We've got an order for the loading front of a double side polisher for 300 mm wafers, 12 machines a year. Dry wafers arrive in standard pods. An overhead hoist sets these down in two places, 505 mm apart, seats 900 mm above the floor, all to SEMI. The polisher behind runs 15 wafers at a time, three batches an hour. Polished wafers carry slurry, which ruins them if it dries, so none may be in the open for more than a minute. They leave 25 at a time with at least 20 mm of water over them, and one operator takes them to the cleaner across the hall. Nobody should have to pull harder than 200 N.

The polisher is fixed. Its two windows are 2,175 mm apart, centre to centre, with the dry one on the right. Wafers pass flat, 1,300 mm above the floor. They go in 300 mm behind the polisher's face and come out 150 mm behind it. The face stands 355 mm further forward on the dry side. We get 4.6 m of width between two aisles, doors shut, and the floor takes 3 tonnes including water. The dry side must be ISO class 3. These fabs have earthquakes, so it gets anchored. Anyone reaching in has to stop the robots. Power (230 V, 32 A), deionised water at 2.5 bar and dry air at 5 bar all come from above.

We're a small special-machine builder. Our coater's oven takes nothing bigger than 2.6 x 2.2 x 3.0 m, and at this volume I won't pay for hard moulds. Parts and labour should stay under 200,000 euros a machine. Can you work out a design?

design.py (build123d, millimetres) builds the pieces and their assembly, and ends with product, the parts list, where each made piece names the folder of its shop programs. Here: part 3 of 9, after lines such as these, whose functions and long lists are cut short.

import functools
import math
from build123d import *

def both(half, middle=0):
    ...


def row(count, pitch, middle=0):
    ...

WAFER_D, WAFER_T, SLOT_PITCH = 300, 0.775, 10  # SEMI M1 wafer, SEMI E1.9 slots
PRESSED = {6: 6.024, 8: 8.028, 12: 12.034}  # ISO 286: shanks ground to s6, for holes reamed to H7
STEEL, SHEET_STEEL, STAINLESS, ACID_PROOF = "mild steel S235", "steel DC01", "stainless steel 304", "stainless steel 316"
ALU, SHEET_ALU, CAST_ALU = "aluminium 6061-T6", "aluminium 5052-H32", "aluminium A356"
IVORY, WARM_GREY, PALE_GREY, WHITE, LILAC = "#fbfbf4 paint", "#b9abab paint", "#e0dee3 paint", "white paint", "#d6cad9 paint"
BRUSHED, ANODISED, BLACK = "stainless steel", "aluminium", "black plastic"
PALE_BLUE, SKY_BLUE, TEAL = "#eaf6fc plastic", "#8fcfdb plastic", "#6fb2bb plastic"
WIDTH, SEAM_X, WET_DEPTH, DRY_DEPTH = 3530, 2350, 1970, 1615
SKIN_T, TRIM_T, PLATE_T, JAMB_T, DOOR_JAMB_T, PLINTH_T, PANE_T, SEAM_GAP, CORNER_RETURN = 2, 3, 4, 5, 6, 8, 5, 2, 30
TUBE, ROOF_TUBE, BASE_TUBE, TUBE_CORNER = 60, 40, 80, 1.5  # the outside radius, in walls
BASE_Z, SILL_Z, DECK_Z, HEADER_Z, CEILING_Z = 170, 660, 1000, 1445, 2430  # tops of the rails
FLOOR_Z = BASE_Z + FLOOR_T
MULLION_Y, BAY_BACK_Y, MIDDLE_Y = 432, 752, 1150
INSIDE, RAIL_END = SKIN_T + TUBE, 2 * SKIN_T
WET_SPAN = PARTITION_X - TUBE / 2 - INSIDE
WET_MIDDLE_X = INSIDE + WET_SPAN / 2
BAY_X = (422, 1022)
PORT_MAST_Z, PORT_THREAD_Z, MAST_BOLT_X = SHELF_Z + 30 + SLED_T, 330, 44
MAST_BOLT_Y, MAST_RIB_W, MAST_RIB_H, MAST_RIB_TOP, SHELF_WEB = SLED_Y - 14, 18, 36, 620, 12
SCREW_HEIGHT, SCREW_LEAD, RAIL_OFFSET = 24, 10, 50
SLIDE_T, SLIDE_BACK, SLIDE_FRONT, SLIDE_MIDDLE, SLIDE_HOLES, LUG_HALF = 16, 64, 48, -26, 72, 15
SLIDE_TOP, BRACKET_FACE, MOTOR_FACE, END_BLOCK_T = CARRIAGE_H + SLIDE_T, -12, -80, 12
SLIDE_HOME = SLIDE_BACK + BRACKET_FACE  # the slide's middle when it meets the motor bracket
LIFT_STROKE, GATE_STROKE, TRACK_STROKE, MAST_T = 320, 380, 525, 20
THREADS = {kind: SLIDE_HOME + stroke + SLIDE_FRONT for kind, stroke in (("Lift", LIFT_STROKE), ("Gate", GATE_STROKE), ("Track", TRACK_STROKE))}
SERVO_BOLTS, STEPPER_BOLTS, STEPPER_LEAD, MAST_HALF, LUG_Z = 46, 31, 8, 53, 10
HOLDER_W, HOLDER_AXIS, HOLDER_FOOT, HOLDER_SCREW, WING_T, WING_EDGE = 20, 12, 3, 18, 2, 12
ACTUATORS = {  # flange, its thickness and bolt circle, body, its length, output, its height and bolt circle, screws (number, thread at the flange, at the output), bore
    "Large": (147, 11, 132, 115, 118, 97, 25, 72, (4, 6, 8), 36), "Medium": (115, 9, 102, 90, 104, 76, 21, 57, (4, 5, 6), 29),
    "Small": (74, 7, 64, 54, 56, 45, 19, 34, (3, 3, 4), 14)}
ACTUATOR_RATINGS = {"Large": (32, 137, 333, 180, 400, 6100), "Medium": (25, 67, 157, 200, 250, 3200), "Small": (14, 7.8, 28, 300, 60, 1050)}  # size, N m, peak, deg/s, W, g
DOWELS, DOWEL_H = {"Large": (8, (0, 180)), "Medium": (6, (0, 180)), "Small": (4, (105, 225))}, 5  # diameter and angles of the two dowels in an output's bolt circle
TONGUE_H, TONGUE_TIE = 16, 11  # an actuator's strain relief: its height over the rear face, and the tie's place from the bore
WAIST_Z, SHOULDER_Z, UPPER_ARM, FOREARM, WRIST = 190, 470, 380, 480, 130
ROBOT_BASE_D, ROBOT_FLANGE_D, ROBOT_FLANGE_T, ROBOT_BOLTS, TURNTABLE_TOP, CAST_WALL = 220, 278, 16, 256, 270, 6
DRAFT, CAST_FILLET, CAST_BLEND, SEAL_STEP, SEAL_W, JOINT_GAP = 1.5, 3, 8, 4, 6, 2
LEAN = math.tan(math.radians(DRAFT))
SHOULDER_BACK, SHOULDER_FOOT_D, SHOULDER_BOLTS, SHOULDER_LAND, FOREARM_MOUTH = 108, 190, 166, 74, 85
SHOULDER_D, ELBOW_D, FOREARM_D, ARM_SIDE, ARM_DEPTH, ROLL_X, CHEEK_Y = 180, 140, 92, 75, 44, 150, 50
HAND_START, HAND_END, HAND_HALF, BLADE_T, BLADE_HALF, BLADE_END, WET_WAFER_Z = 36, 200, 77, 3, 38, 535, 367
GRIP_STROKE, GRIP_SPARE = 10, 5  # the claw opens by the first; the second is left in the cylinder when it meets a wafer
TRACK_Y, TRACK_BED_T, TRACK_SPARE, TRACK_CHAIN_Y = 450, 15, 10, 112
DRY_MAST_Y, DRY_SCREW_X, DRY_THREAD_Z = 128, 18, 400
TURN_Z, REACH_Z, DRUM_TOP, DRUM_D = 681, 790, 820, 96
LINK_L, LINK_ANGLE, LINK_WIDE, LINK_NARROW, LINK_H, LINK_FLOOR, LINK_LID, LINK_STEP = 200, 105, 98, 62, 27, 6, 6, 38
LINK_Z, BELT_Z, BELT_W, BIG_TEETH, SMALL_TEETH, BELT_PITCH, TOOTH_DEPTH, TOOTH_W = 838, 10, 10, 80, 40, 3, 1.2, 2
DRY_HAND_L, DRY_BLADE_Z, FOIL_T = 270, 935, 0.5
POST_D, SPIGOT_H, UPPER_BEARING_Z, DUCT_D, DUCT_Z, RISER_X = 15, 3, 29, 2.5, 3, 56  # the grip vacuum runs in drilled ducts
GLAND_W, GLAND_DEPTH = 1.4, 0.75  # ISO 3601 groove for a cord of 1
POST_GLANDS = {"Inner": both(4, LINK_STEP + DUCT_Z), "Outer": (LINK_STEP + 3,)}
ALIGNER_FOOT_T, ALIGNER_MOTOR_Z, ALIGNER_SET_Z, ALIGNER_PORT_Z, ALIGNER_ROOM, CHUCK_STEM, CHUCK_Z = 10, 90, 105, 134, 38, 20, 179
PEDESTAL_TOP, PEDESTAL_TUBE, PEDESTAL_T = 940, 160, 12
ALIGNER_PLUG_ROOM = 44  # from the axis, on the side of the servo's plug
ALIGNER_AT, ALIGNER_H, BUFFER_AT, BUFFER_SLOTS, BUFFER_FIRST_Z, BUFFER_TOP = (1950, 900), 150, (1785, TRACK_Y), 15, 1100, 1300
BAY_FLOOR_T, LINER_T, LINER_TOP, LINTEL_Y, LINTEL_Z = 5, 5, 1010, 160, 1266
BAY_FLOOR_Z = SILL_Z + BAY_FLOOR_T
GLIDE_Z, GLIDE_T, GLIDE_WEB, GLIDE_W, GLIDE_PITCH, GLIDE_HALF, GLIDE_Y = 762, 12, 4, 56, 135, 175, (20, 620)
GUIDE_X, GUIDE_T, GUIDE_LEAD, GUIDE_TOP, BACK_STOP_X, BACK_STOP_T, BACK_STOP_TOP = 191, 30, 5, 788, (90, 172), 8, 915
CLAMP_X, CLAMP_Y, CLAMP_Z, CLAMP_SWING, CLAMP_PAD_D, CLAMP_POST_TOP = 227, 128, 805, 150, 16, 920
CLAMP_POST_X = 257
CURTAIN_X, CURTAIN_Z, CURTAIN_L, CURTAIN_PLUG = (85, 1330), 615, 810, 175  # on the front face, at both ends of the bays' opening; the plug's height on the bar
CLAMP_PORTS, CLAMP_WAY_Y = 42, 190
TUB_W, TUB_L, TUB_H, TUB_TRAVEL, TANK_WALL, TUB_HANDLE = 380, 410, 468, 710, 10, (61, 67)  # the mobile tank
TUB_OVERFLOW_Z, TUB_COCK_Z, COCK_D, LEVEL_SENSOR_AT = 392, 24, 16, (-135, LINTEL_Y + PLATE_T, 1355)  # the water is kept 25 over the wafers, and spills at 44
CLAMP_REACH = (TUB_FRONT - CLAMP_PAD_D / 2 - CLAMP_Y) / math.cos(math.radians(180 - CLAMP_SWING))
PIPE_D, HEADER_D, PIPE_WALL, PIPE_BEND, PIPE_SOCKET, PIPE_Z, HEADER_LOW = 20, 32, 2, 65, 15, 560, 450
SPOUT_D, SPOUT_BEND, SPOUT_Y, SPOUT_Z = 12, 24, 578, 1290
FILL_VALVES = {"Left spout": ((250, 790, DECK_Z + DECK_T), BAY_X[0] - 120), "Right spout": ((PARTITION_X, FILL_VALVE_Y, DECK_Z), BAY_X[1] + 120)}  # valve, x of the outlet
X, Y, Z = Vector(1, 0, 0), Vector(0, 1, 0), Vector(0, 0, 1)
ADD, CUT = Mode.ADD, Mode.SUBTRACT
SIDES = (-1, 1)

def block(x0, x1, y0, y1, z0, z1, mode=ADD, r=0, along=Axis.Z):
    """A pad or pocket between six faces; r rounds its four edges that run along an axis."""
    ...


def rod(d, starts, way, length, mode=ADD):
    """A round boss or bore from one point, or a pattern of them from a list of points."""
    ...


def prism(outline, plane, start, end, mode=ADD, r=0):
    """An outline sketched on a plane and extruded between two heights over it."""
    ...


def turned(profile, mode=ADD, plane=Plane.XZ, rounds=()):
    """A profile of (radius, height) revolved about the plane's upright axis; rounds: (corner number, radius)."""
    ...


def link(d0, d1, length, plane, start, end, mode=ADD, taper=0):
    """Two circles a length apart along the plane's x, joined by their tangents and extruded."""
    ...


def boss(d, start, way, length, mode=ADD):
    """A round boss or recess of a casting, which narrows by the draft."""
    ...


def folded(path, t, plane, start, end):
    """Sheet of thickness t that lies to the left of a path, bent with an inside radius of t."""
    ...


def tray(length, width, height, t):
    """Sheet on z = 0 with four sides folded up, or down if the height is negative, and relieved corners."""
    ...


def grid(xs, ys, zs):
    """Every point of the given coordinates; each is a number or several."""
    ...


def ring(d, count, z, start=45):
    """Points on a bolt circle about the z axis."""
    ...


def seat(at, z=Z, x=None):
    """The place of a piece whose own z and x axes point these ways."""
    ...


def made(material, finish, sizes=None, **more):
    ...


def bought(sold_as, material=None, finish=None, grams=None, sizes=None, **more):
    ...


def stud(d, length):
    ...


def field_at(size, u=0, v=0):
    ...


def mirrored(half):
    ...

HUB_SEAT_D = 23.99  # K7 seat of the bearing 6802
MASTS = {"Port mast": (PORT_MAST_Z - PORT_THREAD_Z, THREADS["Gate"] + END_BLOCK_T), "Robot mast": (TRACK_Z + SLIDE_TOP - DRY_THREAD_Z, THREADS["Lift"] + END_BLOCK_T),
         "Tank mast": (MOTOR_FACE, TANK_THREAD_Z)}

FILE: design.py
@made(ALU, ANODISED, MASTS)
def make_mast(name):
    with BuildPart() as p:
        block(*MASTS[name], *both(MAST_HALF, SLIDE_MIDDLE), -MAST_T, 0)
        for y in both(MAST_HALF - MAST_RIB_W / 2, SLIDE_MIDDLE) if name == "Port mast" else ():  # ribs against the push on the port door
            block(MASTS[name][0], MAST_RIB_TOP - PORT_THREAD_Z, *both(MAST_RIB_W / 2, y), -MAST_T - MAST_RIB_H, -MAST_T)
    return p.part


STEPPER = "stepper motor 17 with lead screw Tr8 x 8, 130 long, and nut, 24 V 1.7 A"


@bought(STEPPER, "laminated steel", "black paint", 274)
def make_stepper_case():
    with BuildPart() as p:
        block(-21, 21, -21, 21, -40, 0)
        chamfer(p.edges().filter_by(Axis.Z), 4.5)
        rod(22, (0, 0, 0), Z, 2)
        rod(8.1, (0, 0, 2), -Z, 37.05, CUT)
    return p.part


@bought(STEPPER, STAINLESS, BRUSHED, 50)
def make_stepper_spindle():
    with BuildPart() as p:
        rod(8, (0, 0, -35), Z, 165)
    return p.part


@bought(STEPPER, "brass", "brass", 14)
def make_stepper_nut():
    with BuildPart() as p:
        turned([(4.05, -3.5), (11, -3.5), (11, 0), (5.1, 0), (5.1, 11.5), (4.05, 11.5)])
    return p.part


@made(ALU, ANODISED)
def make_stepper_bracket():
    with BuildPart() as p:
        prism([(0, 0), (24, 0), (24, 5), (8, 5), (8, 46), (0, 46)], Plane.XZ, -22, 22)
        rod(22, (0, 0, SCREW_HEIGHT), X, 8, CUT)
    return p.part


# ---------------------------------------------------------------- six-axis robots
def actuator_unit(name):
    size, torque, _, _, watts, _ = ACTUATOR_RATINGS[name.split()[0]]
    return f"hollow-shaft servo actuator with strain wave gear {size}, 100 to 1, {torque} N m, brake, encoder, a switch input and two dowels in the output, IP65, 48 V {watts} W"


@bought(actuator_unit, "alloy steel", "grey steel", lambda name: round(0.86 * ACTUATOR_RATINGS[name.split()[0]][5]), [f"{size} actuator case" for size in ACTUATORS])
def make_actuator_case(name):
    flange, thick, _, body, length, output, height, _, _, bore = ACTUATORS[name.split()[0]]
    with BuildPart() as p:
        rod(body, (0, 0, -length), Z, length + height - 1)
        rod(flange, (0, 0, 0), Z, thick)
        rod(output + 0.1, (0, 0, 2), Z, height, CUT)
        for x in both((body + bore) / 4):  # sockets for JST VH plugs of 4 ways
            block(*both(4.5, x), *both(8.2), -length, 7.5 - length, CUT)
        tongue = Plane.YZ.shift_origin((0, bore / 2 + TONGUE_TIE, -length))
        prism([(5, 0), (5, -TONGUE_H), (-4, -TONGUE_H), (-4, 2 - TONGUE_H), (3, 2 - TONGUE_H), (3, 0)], tongue, -3, 3)
        Hole(bore / 2)
    return p.part


def dowel_places(size):
    *_, height, circle, _, _ = ACTUATORS[size]
    return [ring(circle, 1, height, angle)[0] for angle in DOWELS[size][1]]


@bought(actuator_unit, "bearing steel", "bright steel", lambda name: round(0.14 * ACTUATOR_RATINGS[name.split()[0]][5]), [f"{size} actuator output" for size in ACTUATORS])
def make_actuator_output(name):
    *_, output, height, _, _, bore = ACTUATORS[size := name.split()[0]]
    with BuildPart() as p:
        rod(output, (0, 0, 2.05), Z, height - 2.05)
        rod(DOWELS[size][0] - 0.01, dowel_places(size), Z, DOWEL_H)
        Hole(bore / 2)
    return p.part


ACROSS = Plane((0, 0, 0), (1, 0, 0), (0, 0, 1))  # revolves about y
LENGTHWISE = Plane((0, 0, 0), (0, 0, 1), (0, 1, 0))  # revolves about x
UPRIGHT = Plane((0, 0, 0), (0, 0, 1), (0, -1, 0))  # x up, extrudes toward -y


def seal_step(d, at, way):
    """The step on a drum's face onto which a lip seal is stretched."""
    turned([(d / 2 - SEAL_W, 0), (d / 2 + 1, 0), (d / 2 + 1, -SEAL_STEP), (d / 2 - SEAL_W, -SEAL_STEP)], CUT, Plane(seat(at, way) * Rot(90, 0, 0)))


def land(r, z):
    """The machined ring of a cast flange, on which its screws bear."""
    turned([(r, z), (2 * r, z), (2 * r, z + 5), (r, z + 5)], CUT)


LIP_SEALS = {"Waist seal": ROBOT_BASE_D, "Shoulder seal": SHOULDER_D, "Elbow seal": ELBOW_D, "Forearm seal": FOREARM_D}


@bought(lambda name: f"slim V-ring seal for a shaft of {LIP_SEALS[name] - 2 * SEAL_W}, FKM", "rubber FKM", "black rubber", lambda name: round(LIP_SEALS[name] / 9), LIP_SEALS)
def make_lip_seal(name):
    r = LIP_SEALS[name] / 2 - SEAL_W - 0.1
    with BuildPart() as p:
        turned([(r, -SEAL_STEP), (r + 4, -SEAL_STEP), (r + 4, -1.2), (r + 1.6, -0.8), (r + 5.5, JOINT_GAP - 0.4), (r + 5, JOINT_GAP + 0.3), (r, -0.5)])
    return p.part


def base_casting(stock=0):
    r, bore, lean = ROBOT_BASE_D / 2, ACTUATORS["Large"][3] / 2 - stock, round(LEAN * WAIST_Z)
    inner, rim, top = r - CAST_WALL, ROBOT_FLANGE_D / 2, WAIST_Z + stock
    turned([(inner + lean, -stock), (rim + stock, -stock), (rim + 0.7 * stock, ROBOT_FLANGE_T + 2), (r + lean - 1, ROBOT_FLANGE_T + 2), (r, top), (bore + stock / 5, top), (bore, WAIST_Z - 14), (inner, WAIST_Z - 14)],
           rounds=[(3, 3), (7, 10)])


@made(CAST_ALU, WHITE)
def make_robot_base():
    with BuildPart() as p:
        base_casting()
        land(ROBOT_BOLTS / 2 - 10, ROBOT_FLANGE_T)
        seal_step(ROBOT_BASE_D, (0, 0, WAIST_Z), Z)
    return p.part


def turntable_casting(stock=0):
    r, top, face = ROBOT_BASE_D / 2, TURNTABLE_TOP - WAIST_Z, ACTUATORS["Large"][6]
    bore = ACTUATORS["Large"][9] / 2 - stock
    turned([(bore, face - stock), (54, face - stock), (55.5, top - 16), (r - CAST_WALL - 2, top - 16), (r - CAST_WALL, JOINT_GAP - stock), (r, JOINT_GAP - stock), (r - 2, top),
            *[(r - 14, top), (r - 21, top + stock)] * bool(stock), (45 - stock / 2, top + stock), (45 - stock, face + 10 + stock), (bore, face + 10 + stock)],
           rounds=[(2, CAST_BLEND), (3, CAST_BLEND), (6, 12), *[(-2, CAST_FILLET)] * bool(stock)])


@made(CAST_ALU, WHITE)
def make_robot_turntable():
    with BuildPart() as p:
        turntable_casting()
    return p.part


SHOULDER_FOOT, SHOULDER_FACE = TURNTABLE_TOP - SHOULDER_Z, ACTUATORS["Large"][6] - ARM_SIDE
NECK, NECK_Y = ((SHOULDER_FOOT, 132, 112), (SHOULDER_FOOT + 70, 120, 94), (-30, 144, 88)), 10  # height, length, width


def cast_round(profile, plane, pull, mode=ADD, rounds=()):
    """A revolved part of a casting whose axis lies in the parting; both its ends are drafted along the pull."""
    r, low, high = max(profile)[0] + 1, min(h for _, h in profile), max(h for _, h in profile)
    with BuildPart(mode=Mode.PRIVATE) as body:
        turned(profile, plane=plane, rounds=rounds)
        low, high = low + 0.05, high - 0.05
        prism([(low, 0), (low + LEAN * r, -r), (high - LEAN * r, -r), (high, 0), (high - LEAN * r, r), (low + LEAN * r, r)], Plane((0, 0, 0), plane.y_dir, plane.y_dir.cross(pull)), -r, r, Mode.INTERSECT)
    add(body.part, mode=mode)


def drum(r, front, back, corner, pull, mode=ADD, room=False):
    """A cast drum about y, or its room, which is rounded at the front too."""
    cast_round([(0, front - LEAN * r - 0.2), (r, front - LEAN * r - 0.2), (r, back), (0, back)], ACROSS, pull, mode, [(2, corner), *[(1, round(r / 8))] * room])


def stock_pad(r, start, end, plane):
    """Lengthens a round end by its machining stock."""
    cast_round([(0, start), (r, start), (r, end), (0, end)], plane, Z)


def neck(less=0, mode=ADD):
    sections = []
    for z, length, width in NECK:
        with BuildSketch(Plane.XY.offset(z)) as section, Locations((0, NECK_Y)):
            Ellipse(length / 2 - less, width / 2 - less)
        sections.append(section.sketch)
    loft(sections, mode=mode)


def shoulder_casting(stock=0):
    r = SHOULDER_FOOT_D / 2
    drum(SHOULDER_D / 2, SHOULDER_FACE - stock, SHOULDER_BACK, 40, X)
    neck()
    fillet(edges(Select.NEW), CAST_BLEND)
    cast_round([(0, SHOULDER_FOOT - stock - 3), (r, SHOULDER_FOOT - stock - 3), (r, SHOULDER_FOOT + 14), (0, SHOULDER_FOOT + 22)], Plane.XZ, X)
    fillet(edges(Select.NEW), CAST_FILLET)


def shoulder_room(mode=CUT):
    """Round the actuator and down the neck: the way of the cables."""
    drum(SHOULDER_D / 2 - CAST_WALL, SHOULDER_FACE + 15, SHOULDER_BACK - CAST_WALL, 40 - CAST_WALL, X, mode, room=True)
    neck(CAST_WALL, mode)


@made(CAST_ALU, WHITE)
def make_robot_shoulder():
    with BuildPart() as p:
        shoulder_casting()
        shoulder_room()
        rod(SHOULDER_FOOT_D + 2, (0, 0, SHOULDER_FOOT), -Z, 5, CUT)
        rod(SHOULDER_D + 2, (0, SHOULDER_FACE, 0), -Y, 5, CUT)
        rod(ACTUATORS["Large"][3], (0, SHOULDER_FACE, 0), Y, 20, CUT)
        seal_step(SHOULDER_D, (0, SHOULDER_FACE, 0), -Y)
        land(SHOULDER_LAND, SHOULDER_FOOT + 12)
    return p.part


ARM_COVER_SCREWS = (110, UPPER_ARM - 90)
ARM_ENDS, ARM_WEB = (("Large", SHOULDER_D, 0), ("Medium", ELBOW_D, UPPER_ARM)), 8


def arm_casting(stock=0):
    """A trough that opens to -y, with a skirt over each actuator's flange; it is parted at y = 0."""
    rim = 2 * (CAST_WALL + LEAN * (ARM_DEPTH - stock)) - 2
    link(SHOULDER_D, ELBOW_D, UPPER_ARM, UPRIGHT, 0, ARM_DEPTH + stock, taper=DRAFT)
    link(SHOULDER_D - rim, ELBOW_D - rim, UPPER_ARM, Plane((0, 0, 0), Z, Y), -ARM_DEPTH - stock, -ARM_WEB, CUT, DRAFT)
    fillet(edges().filter_by_position(Axis.Y, -ARM_WEB - 0.1, 0.1 - ARM_WEB), 4)
    for z in ARM_COVER_SCREWS:
        boss(16, (0, 0, z), -Y, ARM_DEPTH + stock)
        fillet(edges(Select.NEW).filter_by_position(Axis.Y, *both(0.1, -ARM_WEB)), CAST_FILLET)
    for size, d, z in ARM_ENDS:
        skirt = ACTUATORS[size][6] - JOINT_GAP + stock
        boss(d, (0, 0, z), Y, skirt)
        with BuildPart(mode=Mode.PRIVATE) as blend:  # from the skirt to the arm's back
            turned([(0, -1), (d, -1), (d, 0), (d / 2 - 0.5, 0), (d / 2 - 0.5, 2 * CAST_FILLET), (0, 2 * CAST_FILLET)], plane=ACROSS.offset(z), rounds=[(3, CAST_FILLET + 1)])
            link(SHOULDER_D - 2, ELBOW_D - 2, UPPER_ARM, Plane((0, 0, 0), Z, Y), -1, skirt, Mode.INTERSECT, DRAFT)
        add(blend.part)
        turned([(0, 0), (d / 2 - CAST_WALL - 1, 0), (d / 2 - CAST_WALL - 1 + LEAN * skirt, skirt), (0, skirt)], CUT, ACROSS.offset(z), [(1, 3)])


@made(CAST_ALU, WHITE)
def make_upper_arm():
    with BuildPart() as p:
        arm_casting()
        for size, _, z in ARM_ENDS:
            rod(ACTUATORS[size][9], (0, 0, z), -Y, ARM_WEB, CUT)
    return p.part


ARM_COVER_T, ARM_COVER_EDGE, CABLE_BAR_T, CABLE_BAR_X = 14, 10, 2, 18


@made("acetal (POM)", "white plastic")
def make_arm_cover():
    with BuildPart() as p:
        link(SHOULDER_D - 2, ELBOW_D - 2, UPPER_ARM, UPRIGHT, 0, ARM_COVER_T)
        fillet(p.edges().group_by(Axis.Y)[0], ARM_COVER_EDGE)
        link(SHOULDER_D - 14, ELBOW_D - 14, UPPER_ARM, UPRIGHT, 0, 9, CUT)
        rod(16, grid(0, -CABLE_BAR_T, ARM_COVER_SCREWS), -Y, 10)
    return p.part


@made(STAINLESS, BRUSHED)
def make_cable_bar():
    """Carries the harness along the upper arm; the cover's screws clamp it on the two bosses."""
    with BuildPart() as p:
        block(-10, CABLE_BAR_X + 13, -CABLE_BAR_T, 0, ARM_COVER_SCREWS[0] - 10, ARM_COVER_SCREWS[1] + 10, r=6, along=Axis.Y)
    return p.part


KNUCKLES = {  # drum, its face and back, its actuator, nose, its length
    "Robot elbow": (ELBOW_D, ACTUATORS["Medium"][6] - ARM_SIDE, 86, "Medium", FOREARM_D, ROLL_X),
    "Robot wrist": (FOREARM_D - 2, ACTUATORS["Small"][6] - CHEEK_Y, 82, "Small", 76, WRIST - ACTUATORS["Small"][6])}


def knuckle_casting(name, stock=0):
    d, face, back, _, nose_d, nose = KNUCKLES[name]
    drum(d / 2, face, back, 16, Z)
    cast_round([(0, 0), (d / 4, 0), (nose_d / 2, d / 4), (nose_d / 2, nose + 1.5), (0, nose + 1.5)], LENGTHWISE, Z)
    fillet(edges(Select.NEW).filter_by_position(Axis.Y, face + CAST_FILLET, back), CAST_FILLET)
    if stock:
        stock_pad(d / 2, face - stock - LEAN * d / 2 - 0.2, face + CAST_WALL, ACROSS)
        stock_pad(nose_d / 2, nose - CAST_WALL, nose + stock + 1.5, LENGTHWISE)


def knuckle_room(name, mode=CUT):
    """Behind the first actuator, round it and on to the next: the way of the cables."""
    d, face, back, _, nose_d, nose = KNUCKLES[name]
    wall = CAST_WALL - 1
    r = nose_d / 2 - wall
    throat = min(r, -face - 7)
    drum(d / 2 - wall, face + 12, back - wall, 16 - wall, Z, mode, room=True)
    turned([(0, d / 4), (throat, d / 4 + 1), *[(throat, d / 2 + 4), (r, d / 2 + 12)] * (throat < r), (r, nose - 12), (0, nose - 11)], mode, LENGTHWISE, [(-2, CAST_FILLET)])


@made(CAST_ALU, WHITE, KNUCKLES)
def make_knuckle(name):
    """A drum about y that takes one actuator from its -y side, with a nose along x that takes the next."""
    d, face, _, size, nose_d, nose = KNUCKLES[name]
    with BuildPart() as p:
        knuckle_casting(name)
        knuckle_room(name)
        rod(d + 12, (0, face, 0), -Y, 40, CUT)
        rod(nose_d + 4, (nose, 0, 0), X, 5, CUT)
        rod(ACTUATORS[size][3], (0, face, 0), Y, 20, CUT)
        rod(ACTUATORS["Small"][3], (nose, 0, 0), -X, ACTUATORS["Small"][4] + 2, CUT)
        if size == "Medium":
            seal_step(d, (0, face, 0), -Y)
            seal_step(nose_d, (nose, 0, 0), X)
    return p.part


CHEEK_X, CHEEK_T, CHEEK_SEAT, FOREARM_WEB, FOREARM_LAND, FOREARM_BORE = FOREARM - ROLL_X, 12, 55, 8, 42, 25
TUBE_END = CHEEK_X - FOREARM_MOUTH
CHEEK_CABLE_X = TUBE_END + 20


def forearm_casting(stock=0):
    """A tube from the roll actuator's seat, with a rib to the cheek that carries the wrist."""
    r = FOREARM_D / 2
    cast_round([(0, 0.5), (r, 0.5), (r, TUBE_END), (0, TUBE_END)], LENGTHWISE, Z, rounds=[(2, 10)])
    with BuildSketch() as bridge:
        Polygon((CHEEK_X - 210, -36), (CHEEK_X - 160, -CHEEK_Y - 6), (TUBE_END - 14, -CHEEK_Y - 6), (TUBE_END - 14, -36), align=None)
    rib = extrude(bridge.sketch, 14, both=True, taper=2 * DRAFT, mode=Mode.PRIVATE)
    add(rib.fillet(CAST_FILLET, [edge for edge in rib.edges() if abs(edge.center().Z) > 13]))
    fillet(edges(Select.NEW), CAST_FILLET)
    if stock:
        stock_pad(r, 0.5 - stock, CAST_WALL, LENGTHWISE)


def cheek(stock=0):
    """Cast with draft on both faces; the outer one and the wrist's seat are milled flat."""
    with BuildPart(mode=Mode.PRIVATE) as plate:
        link(50, 76, 140, Plane.XZ.shift_origin((CHEEK_X - 140, 0, 0)), 0, 2 * CHEEK_Y)
        inner, outer = -CHEEK_Y, -CHEEK_Y - CHEEK_T
        prism([(inner + 1.5, -40), (inner + 2.5, 0), (inner + 1.5, 40), (outer - stock / 2, 40), (outer - stock, 0), (outer - stock / 2, -40)], Plane.YZ, 0, 2 * CHEEK_X, Mode.INTERSECT)
    add(plate.part)


def forearm_room(mode=CUT):
    r, web = FOREARM_D / 2 - 5, ACTUATORS["Small"][6] + FOREARM_WEB
    turned([(0, web + 2), (r, web + 3.5), (r, TUBE_END - 7), (0, TUBE_END - 5.5)], mode, LENGTHWISE, [(1, 5), (2, 5)])


@made(CAST_ALU, WHITE)
def make_forearm():
    face = ACTUATORS["Small"][6]
    with BuildPart() as p:
        forearm_casting()
        cheek()
        forearm_room()
        block(CHEEK_X - CHEEK_SEAT, 2 * CHEEK_X, -CHEEK_Y, 0, -40, 40, CUT)
        rod(FOREARM_D + 4, (0, 0, 0), X, JOINT_GAP, CUT)
        rod(FOREARM_D - 10, (0, 0, 0), X, face, CUT)
        rod(FOREARM_LAND, (face + FOREARM_WEB, 0, 0), X, 5, CUT)
        rod(50, (TUBE_END, 0, 0), -X, 20, CUT)  # the screws go in through the mouth, and the cables leave by it
        rod(FOREARM_BORE, (0, 0, 0), X, 40, CUT)
        rod(ACTUATORS["Small"][9], grid((CHEEK_CABLE_X, CHEEK_X), 0, 0), -Y, 80, CUT)
    return p.part


@made(ALU, "#ece58c paint")
def make_tool_flange():
    with BuildPart() as p:
        turned([(7, 0), (25, 0), (33, 10), (33, HAND_START), (22, HAND_START), (22, 6), (7, 6)])
    return p.part


GRIP_Y, GRIP_Z = 8, 150  # axis and front face of the grip cylinder
HAND_FACE, WET_WAFER_Y = -16, -14.5


@made("PVC", "#e2aed4 plastic")
def make_wet_hand():
    with BuildPart() as p:
        block(*both(HAND_HALF), HAND_FACE, 26, HAND_START, HAND_END, r=12, along=Axis.Y)
        block(*both(HAND_HALF - 8), GRIP_Y - 14, 26, HAND_START + 10, HAND_END + 10, CUT, r=6.5, along=Axis.Y)
        rod(12, (0, GRIP_Y, HAND_START), Z, 10, CUT)  # air hoses
    return p.part


@bought("split sealing grommet IP66 for a hole of 12, pierced for two hoses and two wires", "rubber EPDM", "black rubber", 2)
def make_hand_grommet():  # keeps the water that runs down the hand out of the wrist
    with BuildPart() as p:
        turned([(3.5, -10), (5.5, -10), (6.45, -8), (6.45, 0), (8, 0), (8, 2), (3.5, 2)])
    return p.part


@made("titanium grade 2", "#ecd0e2 anodised titanium")
def make_wet_blade():  # anodised rose
    with BuildPart() as p:
        block(*both(BLADE_HALF), -BLADE_T, 0, 70, BLADE_END, r=6, along=Axis.Y)
        rod(40, grid(0, 0, row(5, 56, 376)), -Y, BLADE_T, CUT)
    return p.part


CLAW_T, CLAW_DROP, CLAW_NOTCH, CLAW_LIP = 4, 0.6, WAFER_T, 1.5  # blade and claws pass between two wafers with 1 to spare on each side
CLAW_RAMPS = {"Tip claw": 6, "Push claw": GRIP_STROKE + 4}  # from the wafer's edge: the open push claw still carries it on its ledge


def wafer_groove(name):
    """The wafer's edge slides up a ramp of 30 degrees onto a ledge, where a lip of 45 degrees presses it down."""
    r, y, ramp = WAFER_D / 2, WET_WAFER_Y, CLAW_RAMPS[name]
    turned([(0, y - CLAW_DROP), (r - ramp, y - CLAW_DROP), (r - ramp + CLAW_DROP / math.tan(math.radians(30)), y), (r + CLAW_NOTCH, y),
            (r - CLAW_LIP, y + CLAW_NOTCH + CLAW_LIP), (r - CLAW_LIP, 30), (0, 30)], CUT, Plane((0, 0, WET_WAFER_Z), (1, 0, 0), (0, 0, 1)))


@made("PEEK", "#c9b99a plastic")
def make_tip_claw():
    with BuildPart() as p:
        block(*both(BLADE_HALF), HAND_FACE, HAND_FACE + CLAW_T, WET_WAFER_Z + 140, BLADE_END)
        wafer_groove("Tip claw")
    return p.part


@made("PEEK", "#c9b99a plastic")
def make_push_claw():
    heel = HAND_END + GRIP_STROKE + 1
    with BuildPart() as p:
        block(-12, 12, GRIP_Y - 13, GRIP_Y + 8, GRIP_Z + 15, GRIP_Z + 25)
        block(*both(BLADE_HALF), GRIP_Y - 13.8, GRIP_Y - 8, GRIP_Z + 15, heel + 3)
        block(*both(BLADE_HALF), HAND_FACE + 0.2, GRIP_Y - 8, heel, heel + 3)
        block(*both(BLADE_HALF), HAND_FACE + 0.2, HAND_FACE + CLAW_T, heel, WET_WAFER_Z - 132)
        wafer_groove("Push claw")
    return p.part


GRIP_CYLINDER = f"side-mounted compact air cylinder with a sealed reed switch, bore 12, stroke {GRIP_STROKE + GRIP_SPARE}"  # the switch closes only where a wafer stops the piston


@bought(GRIP_CYLINDER, "aluminium", ANODISED, 80)
def make_grip_cylinder():
    with BuildPart() as p:
        block(-14, 14, -14, 14, -45, 0, r=2)
        rod(6.1, (0, 0, 0), -Z, 12, CUT)
        rod(12.1, (0, 0, GRIP_SPARE - 12), -Z, 8 + GRIP_STROKE + GRIP_SPARE, CUT)
    return p.part


@bought(GRIP_CYLINDER, STAINLESS, BRUSHED, 8)
def make_grip_rod():
    with BuildPart() as p:
        turned([(0, -20), (6, -20), (6, -12), (3, -12), (3, 15), (0, 15)])
    return p.part


HEAD_D, HEAD_T, HEAD_DUCT_Z, HEAD_CABLE_Y, PAD_CIRCLE, PAD_H = 230, 10, 6, 15, 190, 30


@made(ALU, ANODISED)
def make_loader_head():
    with BuildPart() as p:
        with BuildSketch() as outline:
            Circle(HEAD_D / 2)
            Rectangle(380, 44)
            fillet(outline.vertices(), 8)
            with PolarLocations(72, 6):
                Circle(24, mode=CUT)
            with PolarLocations(PAD_CIRCLE / 2, 3, 30):
                Circle(4, mode=CUT)
        extrude(amount=HEAD_T)
        rod(4.2, (0, 0, 0), Z, HEAD_DUCT_Z + 1.5, CUT)
        rod(10, (0, HEAD_CABLE_Y, 0), Z, HEAD_T, CUT)
        for way in ring(2, 3, 0, 30):  # vacuum ducts, whose outer ends the pads shut
            rod(DUCT_D, Z * HEAD_DUCT_Z + way * 1.5, way, HEAD_D / 2, CUT)
    return p.part


@made("PEEK", "#c9b99a plastic")
def make_suction_pad():
    with BuildPart() as p:
        turned([(0, -HEAD_T), (3.6, -HEAD_T), (3.96, 1 - HEAD_T), (3.96, 0), (9, 0), (9, PAD_H - 10), (14, PAD_H - 4), (14, PAD_H), (12.5, PAD_H), (12.5, PAD_H - 1),
                (2, PAD_H - 1), (2, -6), (0, -6)])
        rod(DUCT_D, (0, 0, HEAD_DUCT_Z - HEAD_T), -X, 5, CUT)
    return p.part


@bought("smart camera 29 x 29 with lens, ring light and spring terminals, CAN bus, 48 V 4 W", "aluminium", BLACK, 140)
def make_loader_camera():
    with BuildPart() as p:
        block(-15, 15, -15, 15, 0, 20, r=2)
        rod(24, (0, 0, 20), Z, 8)
    return p.part


# ---------------------------------------------------------------- dry robot, aligner and buffer
@made(ALU, ANODISED)
def make_track_bed():
    with BuildPart() as p:
        block(MOTOR_FACE, THREADS["Track"] + END_BLOCK_T, -95, TRACK_CHAIN_Y + 18, -TRACK_BED_T, 0, r=6)
    return p.part


DRY_SLIDE_Z = DRY_THREAD_Z + SLIDE_HOME
DRY_MAST_X = -DRY_SCREW_X - SLIDE_MIDDLE  # the mast's middle, beside the turning axis
TURN_BACK, TURN_POST_T, TURN_BRACKET_T = DRY_MAST_Y - SLIDE_TOP - WING_T, 16, 20


@made(ALU, ANODISED)
def make_turn_post():
    with BuildPart() as p:
        block(-40, 40, TURN_BACK - TURN_POST_T, TURN_BACK, DRY_SLIDE_Z - 48 - TURN_Z, -TURN_BRACKET_T)
    return p.part

@made(ALU, ANODISED)
def make_turn_bracket():
    with BuildPart() as p:
        block(-40, 40, 0, TURN_BACK, -TURN_BRACKET_T, 0)
        rod(80, (0, 0, 0), -Z, TURN_BRACKET_T)
        Hole(ACTUATORS["Small"][3] / 2)
    return p.part


@made(ALU, ANODISED)
def make_turn_drum():
    foot = TURN_Z + ACTUATORS["Small"][6]
    with BuildPart() as p:
        turned([(7, 0), (DRUM_D / 2, 0), (DRUM_D / 2, DRUM_TOP - foot), (38, DRUM_TOP - foot), (38, REACH_Z - foot), (27, REACH_Z - foot), (27, 6), (7, 6)])
    return p.part


def pulley_d(teeth):
    return round(teeth * BELT_PITCH / math.pi - 0.76, 2)  # HTD 3M, over the teeth


def pulley_teeth(teeth, z):
    with BuildSketch(Plane.XY.offset(z)) as rim:
        Circle(pulley_d(teeth) / 2)
        with PolarLocations(pulley_d(teeth) / 2, teeth):
            SlotOverall(2 * TOOTH_DEPTH, TOOTH_W, mode=CUT)
    extrude(rim.sketch, BELT_W)


@made(ALU, ANODISED)
def make_shoulder_pulley():
    with BuildPart() as p:
        rod(DRUM_D, (0, 0, 0), Z, 8)
        rod(pulley_d(BIG_TEETH), (0, 0, 0), Z, LINK_Z + BELT_Z - DRUM_TOP)
        pulley_teeth(BIG_TEETH, LINK_Z + BELT_Z - DRUM_TOP)
        Hole(15)
    return p.part


def seal_recess(at):
    """For an O-ring 5 x 1 round a duct that passes from one piece up to the next."""
    rod(7, at, -Z, 0.8, CUT)


@made(STAINLESS, BRUSHED)
def make_shoulder_shaft():
    top = LINK_Z + LINK_H - REACH_Z - ACTUATORS["Small"][6]
    with BuildPart() as p:
        turned([(2.1, 0), (22.5, 0), (22.5, 6), (13, 6), (13, top), (2.1, top)])
        seal_recess((0, 0, top))
    return p.part


LINKS = {"Inner": (LINK_WIDE, LINK_NARROW, BIG_TEETH, SMALL_TEETH), "Outer": (LINK_NARROW, LINK_WIDE, SMALL_TEETH, BIG_TEETH)}
LID_SCREWS = (70, 130)


@made(ALU, ANODISED, [f"{name} link" for name in LINKS])
def make_arm_link(name):
    near, far, *_ = LINKS[name.split()[0]]
    with BuildPart() as p:
        link(near, far, LINK_L, Plane.XY, 0, LINK_H)
        link(near - 10, far - 10, LINK_L, Plane.XY, LINK_FLOOR, LINK_H, CUT)
        block(RISER_X - 8, LID_SCREWS[1] + 8, -7, 7, LINK_FLOOR, LINK_H, r=6)
        if near > far:
            rod(80, (0, 0, 0), Z, LINK_FLOOR, CUT)
            rod(3, (RISER_X, 0, LINK_H), -Z, LINK_H - DUCT_Z, CUT)
            seal_recess((RISER_X, 0, LINK_H))
        else:  # a spigot into the hub and a sleeve round the post, which feeds the duct
            rod(23.92, (0, 0, 0), -Z, SPIGOT_H)
            rod(22, (0, 0, 0), Z, BELT_Z - 0.5)
            Hole(POST_D / 2 + 0.05)
        rod(12, (LINK_L, 0, 0), Z, LINK_FLOOR, CUT)
        rod(DUCT_D, (RISER_X * (near > far), 0, DUCT_Z), X, 2 * LINK_L, CUT)  # the post shuts its outer end
    return p.part


@made(ALU, ANODISED, [f"{name} link lid" for name in LINKS])
def make_link_lid(name):
    near, far, *_ = LINKS[name.split()[0]]
    with BuildPart() as p:
        link(near, far, LINK_L, Plane.XY, 0, LINK_LID)
        rod(38, (LINK_L, 0, 0), Z, LINK_LID, CUT)
        if near > far:  # the duct from the shoulder shaft to the link's riser
            rod(DUCT_D, (RISER_X, 0, DUCT_Z), -X, LINK_L, CUT)
            rod(3, grid((0, RISER_X), 0, 0), Z, DUCT_Z, CUT)
    return p.part


POST_FLAT = 6
POST_SEATS = [(PRESSED[12], 0, LINK_FLOOR), (POST_D, BELT_Z, LINK_STEP - SPIGOT_H)]  # ground: in the link, and to j5 for the bearings


def glands(d, heights):
    """Grooves for O-rings round a shaft."""
    for z in heights:
        turned([(r, z + side * GLAND_W / 2) for r, side in ((d / 2 - GLAND_DEPTH, -1), (d, -1), (d, 1), (d / 2 - GLAND_DEPTH, 1))], CUT)


@made(STAINLESS, BRUSHED, [f"{name} link post" for name in LINKS])
def make_link_post(name):
    inner = name.startswith("Inner")
    top = LINK_STEP + (BELT_Z + BELT_W if inner else 7)
    with BuildPart() as p:
        turned([(0, -1.5), (5.5, -1.5), (PRESSED[12] / 2, 0), (PRESSED[12] / 2, LINK_FLOOR), (8.75, LINK_FLOOR), (8.75, BELT_Z), (POST_D / 2, BELT_Z), (POST_D / 2, top - 1), (POST_D / 2 - 0.4, top),
                (2.5, top), (2.5, 1.5), (0, 1.5)])
        glands(POST_D, POST_GLANDS[name.split()[0]])
        rod(DUCT_D, (0, 0, DUCT_Z), -X, POST_D, CUT)
        if inner:
            glands(POST_D, [LINK_STEP + DUCT_Z])  # this groove leads the vacuum round the post
            rod(DUCT_D, (0, 0, LINK_STEP + DUCT_Z), -X, POST_D, CUT)
            block(-POST_D, -POST_FLAT, *both(POST_D), top - BELT_W, top, CUT)
    return p.part


@made(ALU, ANODISED, [f"{name} hub pulley" for name in LINKS])
def make_hub_pulley(name):
    with BuildPart() as p:
        pulley_teeth(LINKS[name.split()[0]][3], BELT_Z)
        rod(36, (0, 0, LINK_STEP), -Z, LINK_STEP - BELT_Z - BELT_W)
        Hole(10.5)
        rod(HUB_SEAT_D, (0, 0, BELT_Z), Z, 5, CUT)
        rod(HUB_SEAT_D, (0, 0, UPPER_BEARING_Z), Z, LINK_STEP, CUT)
    return p.part


@made(ALU, ANODISED)
def make_elbow_pulley():
    with BuildPart() as p:
        pulley_teeth(SMALL_TEETH, 0)
        with BuildSketch():  # keyed by the post's flat; the corners are relieved
            Circle(POST_D / 2 - 0.015)
            split(bisect_by=Plane.YZ.offset(-POST_FLAT))
            with Locations(*grid(1 - POST_FLAT, both(4.5), 0)):
                Circle(2.25)
        extrude(amount=BELT_W, mode=CUT)
    return p.part


PULLEY_SCREW_L = 8


@bought(f"slotted pan head screw with large head, DIN 921 M6 x {PULLEY_SCREW_L}", STAINLESS, BRUSHED, 9, threads=stud(6, PULLEY_SCREW_L))
def make_pulley_screw():
    """Keeps the elbow pulley on its post; set with thread sealant, it also plugs the post's vacuum bore."""
    with BuildPart() as p:
        turned([(0, -PULLEY_SCREW_L), (3, -PULLEY_SCREW_L), (3, 0), (10, 0), (10, 2.5), (9.4, 3.1), (0, 3.1)])
        block(*both(10), *both(0.8), 1.6, 3.1, CUT)
    return p.part


BELT_BACK, IDLER_D, IDLER_THROW, IDLER_AT = 1.2, 20, 1.5, Vector(LINK_L / 2, 20.7)


@bought("eccentric belt tensioning roller 20 x 10, throw 1.5, with its clamp screw M4", STAINLESS, BRUSHED, 24, threads=stud(4, LINK_FLOOR))
def make_belt_tensioner():  # its ring runs on ball bearings
    """Turned about its screw, it takes up or gives 0.6 of belt."""
    low = BELT_Z - LINK_FLOOR
    with BuildPart() as p:
        turned([(0, -LINK_FLOOR), (2, -LINK_FLOOR), (2, 0), (5, 0), (5, low + BELT_W), (3.5, low + BELT_W), (3.5, low + BELT_W + 6), (0, low + BELT_W + 6)])
        rod(IDLER_D, (IDLER_THROW, 0, low), Z, BELT_W)
        with BuildSketch(Plane.XY.offset(low + BELT_W)):
            RegularPolygon(5, 6, major_radius=False)
        extrude(amount=2)
    return p.part


def belt_side(off, mode=ADD):
    """Round both pulleys, so far off their teeth, and inward under the tensioner."""
    wheels = [(Vector(), pulley_d(BIG_TEETH) / 2 + off, -X), (X * LINK_L, pulley_d(SMALL_TEETH) / 2 + off, X), (IDLER_AT, off - BELT_BACK - IDLER_D / 2, Y)]
    spans = []
    for (a, ra, _), (b, rb, _) in zip(wheels, wheels[1:] + wheels[:1]):
        out = (b - a).normalized().rotate(Axis.Z, -math.degrees(math.acos((ra - rb) / (b - a).length)))
        spans.append((a + out * ra, b + out * rb))
    with BuildSketch(Plane.XY.offset(0.5)) as section:
        with BuildLine():
            for k, (centre, r, way) in enumerate(wheels):
                ThreePointArc(spans[k - 1][1], centre + way * r, spans[k][0])
                Line(*spans[k])
        make_face()
    extrude(section.sketch, BELT_W - 1, dir=Z, mode=mode)


@bought("endless timing belt HTD 3M, 585 long, 9 wide, polyurethane", "rubber PU", "black rubber", 14)
def make_arm_belt():
    with BuildPart() as p:
        belt_side(BELT_BACK)
        belt_side(0, CUT)
    return p.part


DRY_HAND_H = DRY_BLADE_Z - LINK_Z - 2 * LINK_STEP


@made(ALU, ANODISED)
def make_dry_hand():
    with BuildPart() as p:
        link(56, 70, 60, Plane.XY, 0, DRY_HAND_H)
        rod(23.92, (0, 0, 0), -Z, SPIGOT_H)
        rod(POST_D + 0.1, (0, 0, -SPIGOT_H), Z, SPIGOT_H + 8, CUT)
        Hole(1.5)
        seal_recess((0, 0, DRY_HAND_H))
    return p.part


DRY_PADS = [(DRY_HAND_L + 95, -60), (DRY_HAND_L + 95, 60), (DRY_HAND_L - 100, 0)]


def blade_ducts(width, height, mode=ADD):
    """From the wrist's axis to the near pad, and on along both prongs."""
    near = DRY_PADS[2]
    with BuildSketch() as ducts:
        for a, b in [((0, 0), near), *[leg for x, y in DRY_PADS[:2] for leg in ((near, (near[0] + 60, y)), ((near[0] + 60, y), (x, y)))]]:
            SlotCenterPoint((Vector(a) + Vector(b)) / 2, b, width)
    extrude(ducts.sketch, height, mode=mode)


@made("aluminium 7075-T6", ANODISED)
def make_dry_blade():
    with BuildPart() as p:
        prism([(x, y) for y, x in mirrored([(27, -20), (27, 110), (74, 160), (74, DRY_HAND_L + 112)])], Plane.XY, 0, BLADE_T, r=10)
        link(92, 92, 200, Plane.XY.shift_origin((DRY_HAND_L, 0, 0)), 0, BLADE_T, CUT)
        rod(14, [(x, y, BLADE_T) for x, y in DRY_PADS], -Z, 1.5, CUT)
        blade_ducts(12, FOIL_T, CUT)
        blade_ducts(4, 1.8, CUT)
    return p.part


@made(SHEET_ALU, ANODISED)
def make_blade_foil():
    """Bonded into the blade's underside, it closes the ducts."""
    with BuildPart() as p:
        blade_ducts(11.7, FOIL_T)
        Hole(1.5)
    return p.part


@made("PEEK", "#c9b99a plastic")
def make_blade_pad():
    with BuildPart() as p:
        turned([(1, 0), (6.95, 0), (6.95, 1.9), (6, 1.9), (6, 1.5), (1, 1.5)])
    return p.part


@made(STEEL, IVORY)
def make_pedestal_column():
    with BuildPart() as p:
        with BuildSketch():
            RectangleRounded(PEDESTAL_TUBE, PEDESTAL_TUBE, 10)
            RectangleRounded(PEDESTAL_TUBE - 10, PEDESTAL_TUBE - 10, 5, mode=CUT)
        extrude(amount=PEDESTAL_TOP - FLOOR_Z - PEDESTAL_T)
        rod(50, (0, 0, 80), Y, PEDESTAL_TUBE, CUT)  # cables
    return p.part


PEDESTAL_PLATES = {"Loader seat": (280, 280), "Aligner seat": (220, 220), "Buffer seat": (220, 340)}


@made(STEEL, IVORY, PEDESTAL_PLATES)
def make_pedestal_plate(name):
    with BuildPart() as p:
        block(*field_at(PEDESTAL_PLATES[name]), 0, PEDESTAL_T, r=10)
        Hole(ALIGNER_PLUG_ROOM)  # cables
    return p.part


@made(ALU, ANODISED)
def make_aligner_foot():
    with BuildPart() as p:
        block(-70, 70, -45, 45, 0, ALIGNER_FOOT_T, r=8)
        block(*both(ALIGNER_PLUG_ROOM), *both(ALIGNER_ROOM), 0, ALIGNER_FOOT_T, CUT, r=24)
    return p.part


@made(ALU, WHITE)
def make_aligner_housing():
    with BuildPart() as p:
        block(-50, 50, -45, 45, ALIGNER_FOOT_T, ALIGNER_H, r=8)
        block(*both(ALIGNER_PLUG_ROOM), *both(ALIGNER_ROOM), 0, ALIGNER_MOTOR_Z, CUT, r=24)
        rod(30, (0, 0, ALIGNER_MOTOR_Z), Z, 3, CUT)
        Hole(CHUCK_STEM / 2)
        rod(4.2, (0, 0, ALIGNER_PORT_Z), -Y, 45, CUT)  # vacuum, between the chuck's two O-rings
        rod(6, (0, 0, ALIGNER_SET_Z), -Y, 45, CUT)  # reaches the set screw
    return p.part


@made("PEEK", "#c9b99a plastic")
def make_aligner_chuck():
    r, foot, top = CHUCK_STEM / 2 - 0.05, ALIGNER_MOTOR_Z + 4, CHUCK_Z
    with BuildPart() as p:
        turned([(4, foot), (r - 0.5, foot), (r, foot + 1.5), (r, top - 16), (40, top - 6), (40, top), (36, top), (36, top - 0.5), (2.5, top - 0.5), (2.5, ALIGNER_PORT_Z - 3),
                (0, ALIGNER_PORT_Z - 3), (0, ALIGNER_MOTOR_Z + 25), (4, ALIGNER_MOTOR_Z + 25)])
        glands(2 * r, row(3, 8, ALIGNER_PORT_Z))  # the middle groove leads the vacuum round the stem
        rod(DUCT_D, (0, 0, ALIGNER_PORT_Z), -Y, CHUCK_STEM, CUT)
    return p.part


@made(ALU, ANODISED)
def make_sensor_arm():
    with BuildPart() as p:
        prism([(0, 0), (150, 0), (150, 16), (10, 16), (10, 50), (0, 50)], Plane.YZ, -15, 15)
    return p.part


@bought("fork laser edge sensor, gap 40, beam 20 wide, 24 V 3 W", "aluminium", BLACK, 220)
def make_edge_sensor():
    with BuildPart() as p:
        block(-12, 12, -60, 0, 0, 110)
        block(-12, 12, -60, -28, 50, 90, CUT)
    return p.part


BUFFER_HALF, COMB_BACK = 107, 161


def comb_outline(first, top, back=COMB_BACK, slots=BUFFER_SLOTS):
    """Shelves for wafers that lie flat: (distance from their axis, height)."""
    root = WAFER_D / 2 + 1
    teeth = [(r, first + k * SLOT_PITCH + dz) for k in range(slots) for r, dz in ((root, -3), (root - 12, -3), (root - 12, 0), (root, 0))]
    return [(back, 0), (back, top), (root, top), *teeth[::-1], (root, 0)]


@made("PP", "#dcdce0 plastic")
def make_buffer_comb():
    with BuildPart() as p:
        prism(comb_outline(BUFFER_FIRST_Z - PEDESTAL_TOP, BUFFER_TOP - PEDESTAL_TOP, COMB_BACK + 8), Plane.YZ, *both(BUFFER_HALF))
    return p.part


# ---------------------------------------------------------------- bays and mobile tank
WET_HALF = WET_SPAN / 2 - 2
LINER_Y = BAY_BACK_Y - TUBE / 2
LINER_SEAM_AT, LINER_SEAM_W = -140, 10


@made(STAINLESS, BRUSHED)
def make_bay_floor():
    with BuildPart() as p:
        block(*both(WET_HALF, WET_MIDDLE_X), RAIL_END, BAY_BACK_Y + TUBE / 2, 0, BAY_FLOOR_T, r=3)
        for x in BAY_X:  # spilt water falls through to the drip pan
            block(*both(GLIDE_HALF - 30, x), INSIDE + 45, GLIDE_Y[1] - 30, 0, BAY_FLOOR_T, CUT, r=20)
            block(*both(GLIDE_HALF - 30, x), LINER_Y - 50, LINER_Y - 30, 0, BAY_FLOOR_T, CUT, r=8)
            rod(24, grid(both(CLAMP_POST_X, x), CLAMP_WAY_Y, 0), Z, BAY_FLOOR_T, CUT)  # cables and hoses
    return p.part


LINERS = {"Bay back wall": (2 * WET_HALF - LINER_T, LINER_TOP - BAY_FLOOR_Z - 1, SKY_BLUE), "Bay side wall": (LINER_Y - INSIDE - 4, LINER_TOP - BAY_FLOOR_Z - 1, "#d5eef3 plastic"),
          "Front partition": (MIDDLE_Y - 16, CEILING_Z - TUBE - FLOOR_Z - 8, "clear"), "Rear partition": (WET_DEPTH - MIDDLE_Y - 16, CEILING_Z - TUBE - FLOOR_Z - 8, "clear")}


@made("PVC", lambda name: LINERS[name][2], LINERS)
def make_liner(name):
    with BuildPart() as p:
        block(*field_at(LINERS[name]), 0, LINER_T, r=3)
        if name == "Bay side wall":  # seam
            block(*field_at((LINER_SEAM_W, LINERS[name][1]), LINER_SEAM_AT), LINER_T - 1, LINER_T, CUT)
    return p.part


@made(STEEL, WARM_GREY)
def make_lintel():
    with BuildPart() as p:
        folded([(LINTEL_Y + PLATE_T, LINTEL_Z), (LINTEL_Y + PLATE_T, HEADER_Z - TUBE), (10, HEADER_Z - TUBE)], PLATE_T, Plane.YZ, *both(WET_HALF))
    return p.part


@made(STAINLESS, "#a89ba3 paint")
def make_glide_deck():
    with BuildPart() as p:
        tray(2 * GLIDE_HALF, GLIDE_Y[1] - GLIDE_Y[0], BAY_FLOOR_Z + GLIDE_T - GLIDE_Z, PLATE_T)
    return p.part


@made("HDPE", "white plastic")
def make_glide_plate():
    """Three runners, with gutters between them that drain to the rear."""
    front, back = GLIDE_Y
    with BuildPart() as p:
        prism([(front + 6, 0), (back, 0), (back, GLIDE_T), (front + 20, GLIDE_T), (front + 6, GLIDE_T - 4)], Plane.YZ, *both(GLIDE_PITCH + GLIDE_W / 2))
        for x in both(GLIDE_PITCH / 2):
            block(*both((GLIDE_PITCH - GLIDE_W) / 2, x), front, back, GLIDE_WEB, GLIDE_T, CUT)
    return p.part


@made("HDPE", "white plastic")
def make_tank_guide():
    top = GUIDE_TOP - BAY_FLOOR_Z
    with BuildPart() as p:
        block(*both(GUIDE_T / 2), GLIDE_Y[0], GLIDE_Y[1] + 50, 0, top)
        fillet(p.edges().filter_by(Axis.X).group_by(Axis.Z)[-1], 20)
        rod(34, grid(-GUIDE_T / 2, row(6, 72, 454), 55), X, GUIDE_T, CUT)
        for side in SIDES:  # lead-in
            prism([(side * GUIDE_T / 2, GLIDE_Y[0]), (side * (GUIDE_T / 2 - GUIDE_LEAD), GLIDE_Y[0]), (side * GUIDE_T / 2, GLIDE_Y[0] + GUIDE_LEAD / math.tan(math.radians(30)))], Plane.XY, 0, top, CUT)
    return p.part


@made(STAINLESS, "#a3a3c0 paint")
def make_back_stop():
    """An ear behind each corner of the tank squares it."""
    with BuildPart() as p:
        block(*BACK_STOP_X, 0, BACK_STOP_T, BAY_FLOOR_Z, BACK_STOP_TOP)
        fillet(p.edges().filter_by(Axis.Y).group_by(Axis.Z)[-1], 15)
        rod(12, (BACK_STOP_X[0] + 28, 0, 878), Y, BACK_STOP_T, CUT)
        block(*both(BACK_STOP_X[1]), 0, BACK_STOP_T, BAY_FLOOR_Z, BAY_FLOOR_Z + 35)
        block(-BACK_STOP_X[1], 50 - BACK_STOP_X[1], 0, BACK_STOP_T, BAY_FLOOR_Z, CLAMP_Z + 35)
    return p.part


@bought("capacitive proximity switch, block 40 x 80 with a nose M18 x 1, PNP, 24 V", "PBT-GF30", "white plastic", 110,
        threads=[{"male": True, "d": 18, "pitch": 1, "from": [0, 0, 0], "to": [0, -6, 0]}])
def make_tank_sensor():
    with BuildPart() as p:
        block(-20, 20, 0, 30, -28, 52, r=3, along=Axis.Y)
        rod(18, (0, 0, 0), -Y, 6)
    return p.part


@bought("ultrasonic level sensor M18 x 1 with angled head and M8 socket, range 30 to 500, IP67, PNP, 24 V 30 mA", "PBT-GF30", BLACK, 45, threads=stud(18, PLATE_T))
def make_level_sensor():  # looks down on the water of a mobile tank, and shuts its fill valve
    with BuildPart() as p:
        turned([(0, -PLATE_T), (9, -PLATE_T), (9, 0), (12, 0), (12, 4), (9, 4), (9, 106), (0, 106)])
        rod(16, (0, 0, 96), Y, 14)
    return p.part


@bought("ball valve DN10 with lever and fusion spigot 16, PP, shut", "PP", "#9d9aa8 plastic", 30)
def make_drain_cock():
    with BuildPart() as p:
        turned([(5, -6), (COCK_D / 2, -6), (COCK_D / 2, 0), (14, 0), (14, 34), (COCK_D / 2, 34), (COCK_D / 2, 48), (5, 48), (5, 25), (0, 25), (0, 9), (5, 9)])
        rod(10, (0, 0, 17), -Y, 20)
        block(-6, 40, -26, -20, 11, 23, r=3, along=Axis.Y)
    return p.part


@made(STAINLESS, BRUSHED)
def make_clamp_post():
    inner, notch, outer = GUIDE_X + 4, GUIDE_X + GUIDE_T + 4, 290
    with BuildPart() as p:
        prism([(notch, BAY_FLOOR_Z), (outer, BAY_FLOOR_Z), (outer, CLAMP_POST_TOP), (inner, CLAMP_POST_TOP), (inner, CLAMP_Z + 1), (notch, CLAMP_Z + 1)], Plane.XZ, -3, 3)
        rod(24, (CLAMP_X, -3, CLAMP_Z + CLAMP_PORTS), Y, 6, CUT)  # the clamp's hoses
    return p.part


CLAMP_DRIVE = f"air vane rotary actuator 40, stops set to {CLAMP_SWING} degrees, 3.7 N m at 5 bar, with two reed switches"  # the pair seats the tank with 170 N


@bought(CLAMP_DRIVE, "aluminium", "white plastic", 620)
def make_clamp_actuator_case():
    with BuildPart() as p:
        rod(63, (0, 0, 0), Z, 80)
        block(-17, 17, 0, LINTEL_Y - CLAMP_Y, 0, 80)
        rod(8.1, (0, 0, 0), Z, 60.05, CUT)
    return p.part


@bought(CLAMP_DRIVE, STAINLESS, BRUSHED, 29)
def make_clamp_actuator_shaft():
    with BuildPart() as p:
        rod(8, (0, 0, -13), Z, 73)
        block(-5, -3, -4, 4, -13, -2, CUT)
    return p.part


@made("PEEK", "#e8e2d4 plastic")
def make_clamp_finger():
    with BuildPart() as p:
        link(20, CLAMP_PAD_D, CLAMP_REACH, Plane.XY, -13, 31)
        block(-10, CLAMP_REACH - CLAMP_PAD_D / 2, -10, 10, -3, 31, CUT)
        rod(8.05, (0, 0, 0), -Z, 13, CUT)
    return p.part


@bought("safety light curtain bar 28 x 31 x 810, field 706 high, resolution 14, type 4, IP67, 24 V 4 W", "aluminium", "#6aa862 paint", 960)
def make_bay_curtain():
    with BuildPart() as p:
        block(-14, 14, -31, 0, 22, CURTAIN_L - 22, r=5)
        block(-14, 14, -4, 0, 0, CURTAIN_L, r=4, along=Axis.Y)
        for z in (22, CURTAIN_L - 52):  # end caps
            block(-15, 15, -32, 0, z, z + 30, r=4)
    return p.part


@bought("air-operated diaphragm valve DN10 with push-in inlet and compression outlet for tube 12, PVDF, spring to close, stroke limiter set to 3 L/min", "PVDF", "#9d9aa8 plastic", 420)
def make_fill_valve():
    with BuildPart() as p:
        block(-24, 24, -48, 48, 0, 6, r=5)
        block(-24, 24, -30, 30, 0, 76, r=5)
        turned([(0, 0), (34, 0), (34, 52), (18, 52), (18, 60), (0, 60)], plane=Plane((-24, 0, 52), (0, 0, 1), (0, -1, 0)), rounds=[(2, 8)])
        rod(22, (0, -46, 52), Y, 92)
        with BuildSketch(Plane((0, -46, 52), X, Y)):
            RegularPolygon(12, 6, major_radius=False)
        extrude(amount=12)
        rod(8, (0, -46, 52), Y, 92, CUT)
        rod(SPOUT_D - 0.1, (0, -46, 52), Y, PIPE_SOCKET, CUT)  # the nut swages its ferrule onto the spout, which then cannot swing
    return p.part


def spout_path(name):
    (x, y, z), outlet = FILL_VALVES[name]
    return [(x, y - 46 + PIPE_SOCKET, z + 52), (x, y - 100, z + 52), (x, y - 100, SPOUT_Z), (outlet, SPOUT_Y, SPOUT_Z), (outlet, SPOUT_Y, GLIDE_Z + TUB_H + 10)]
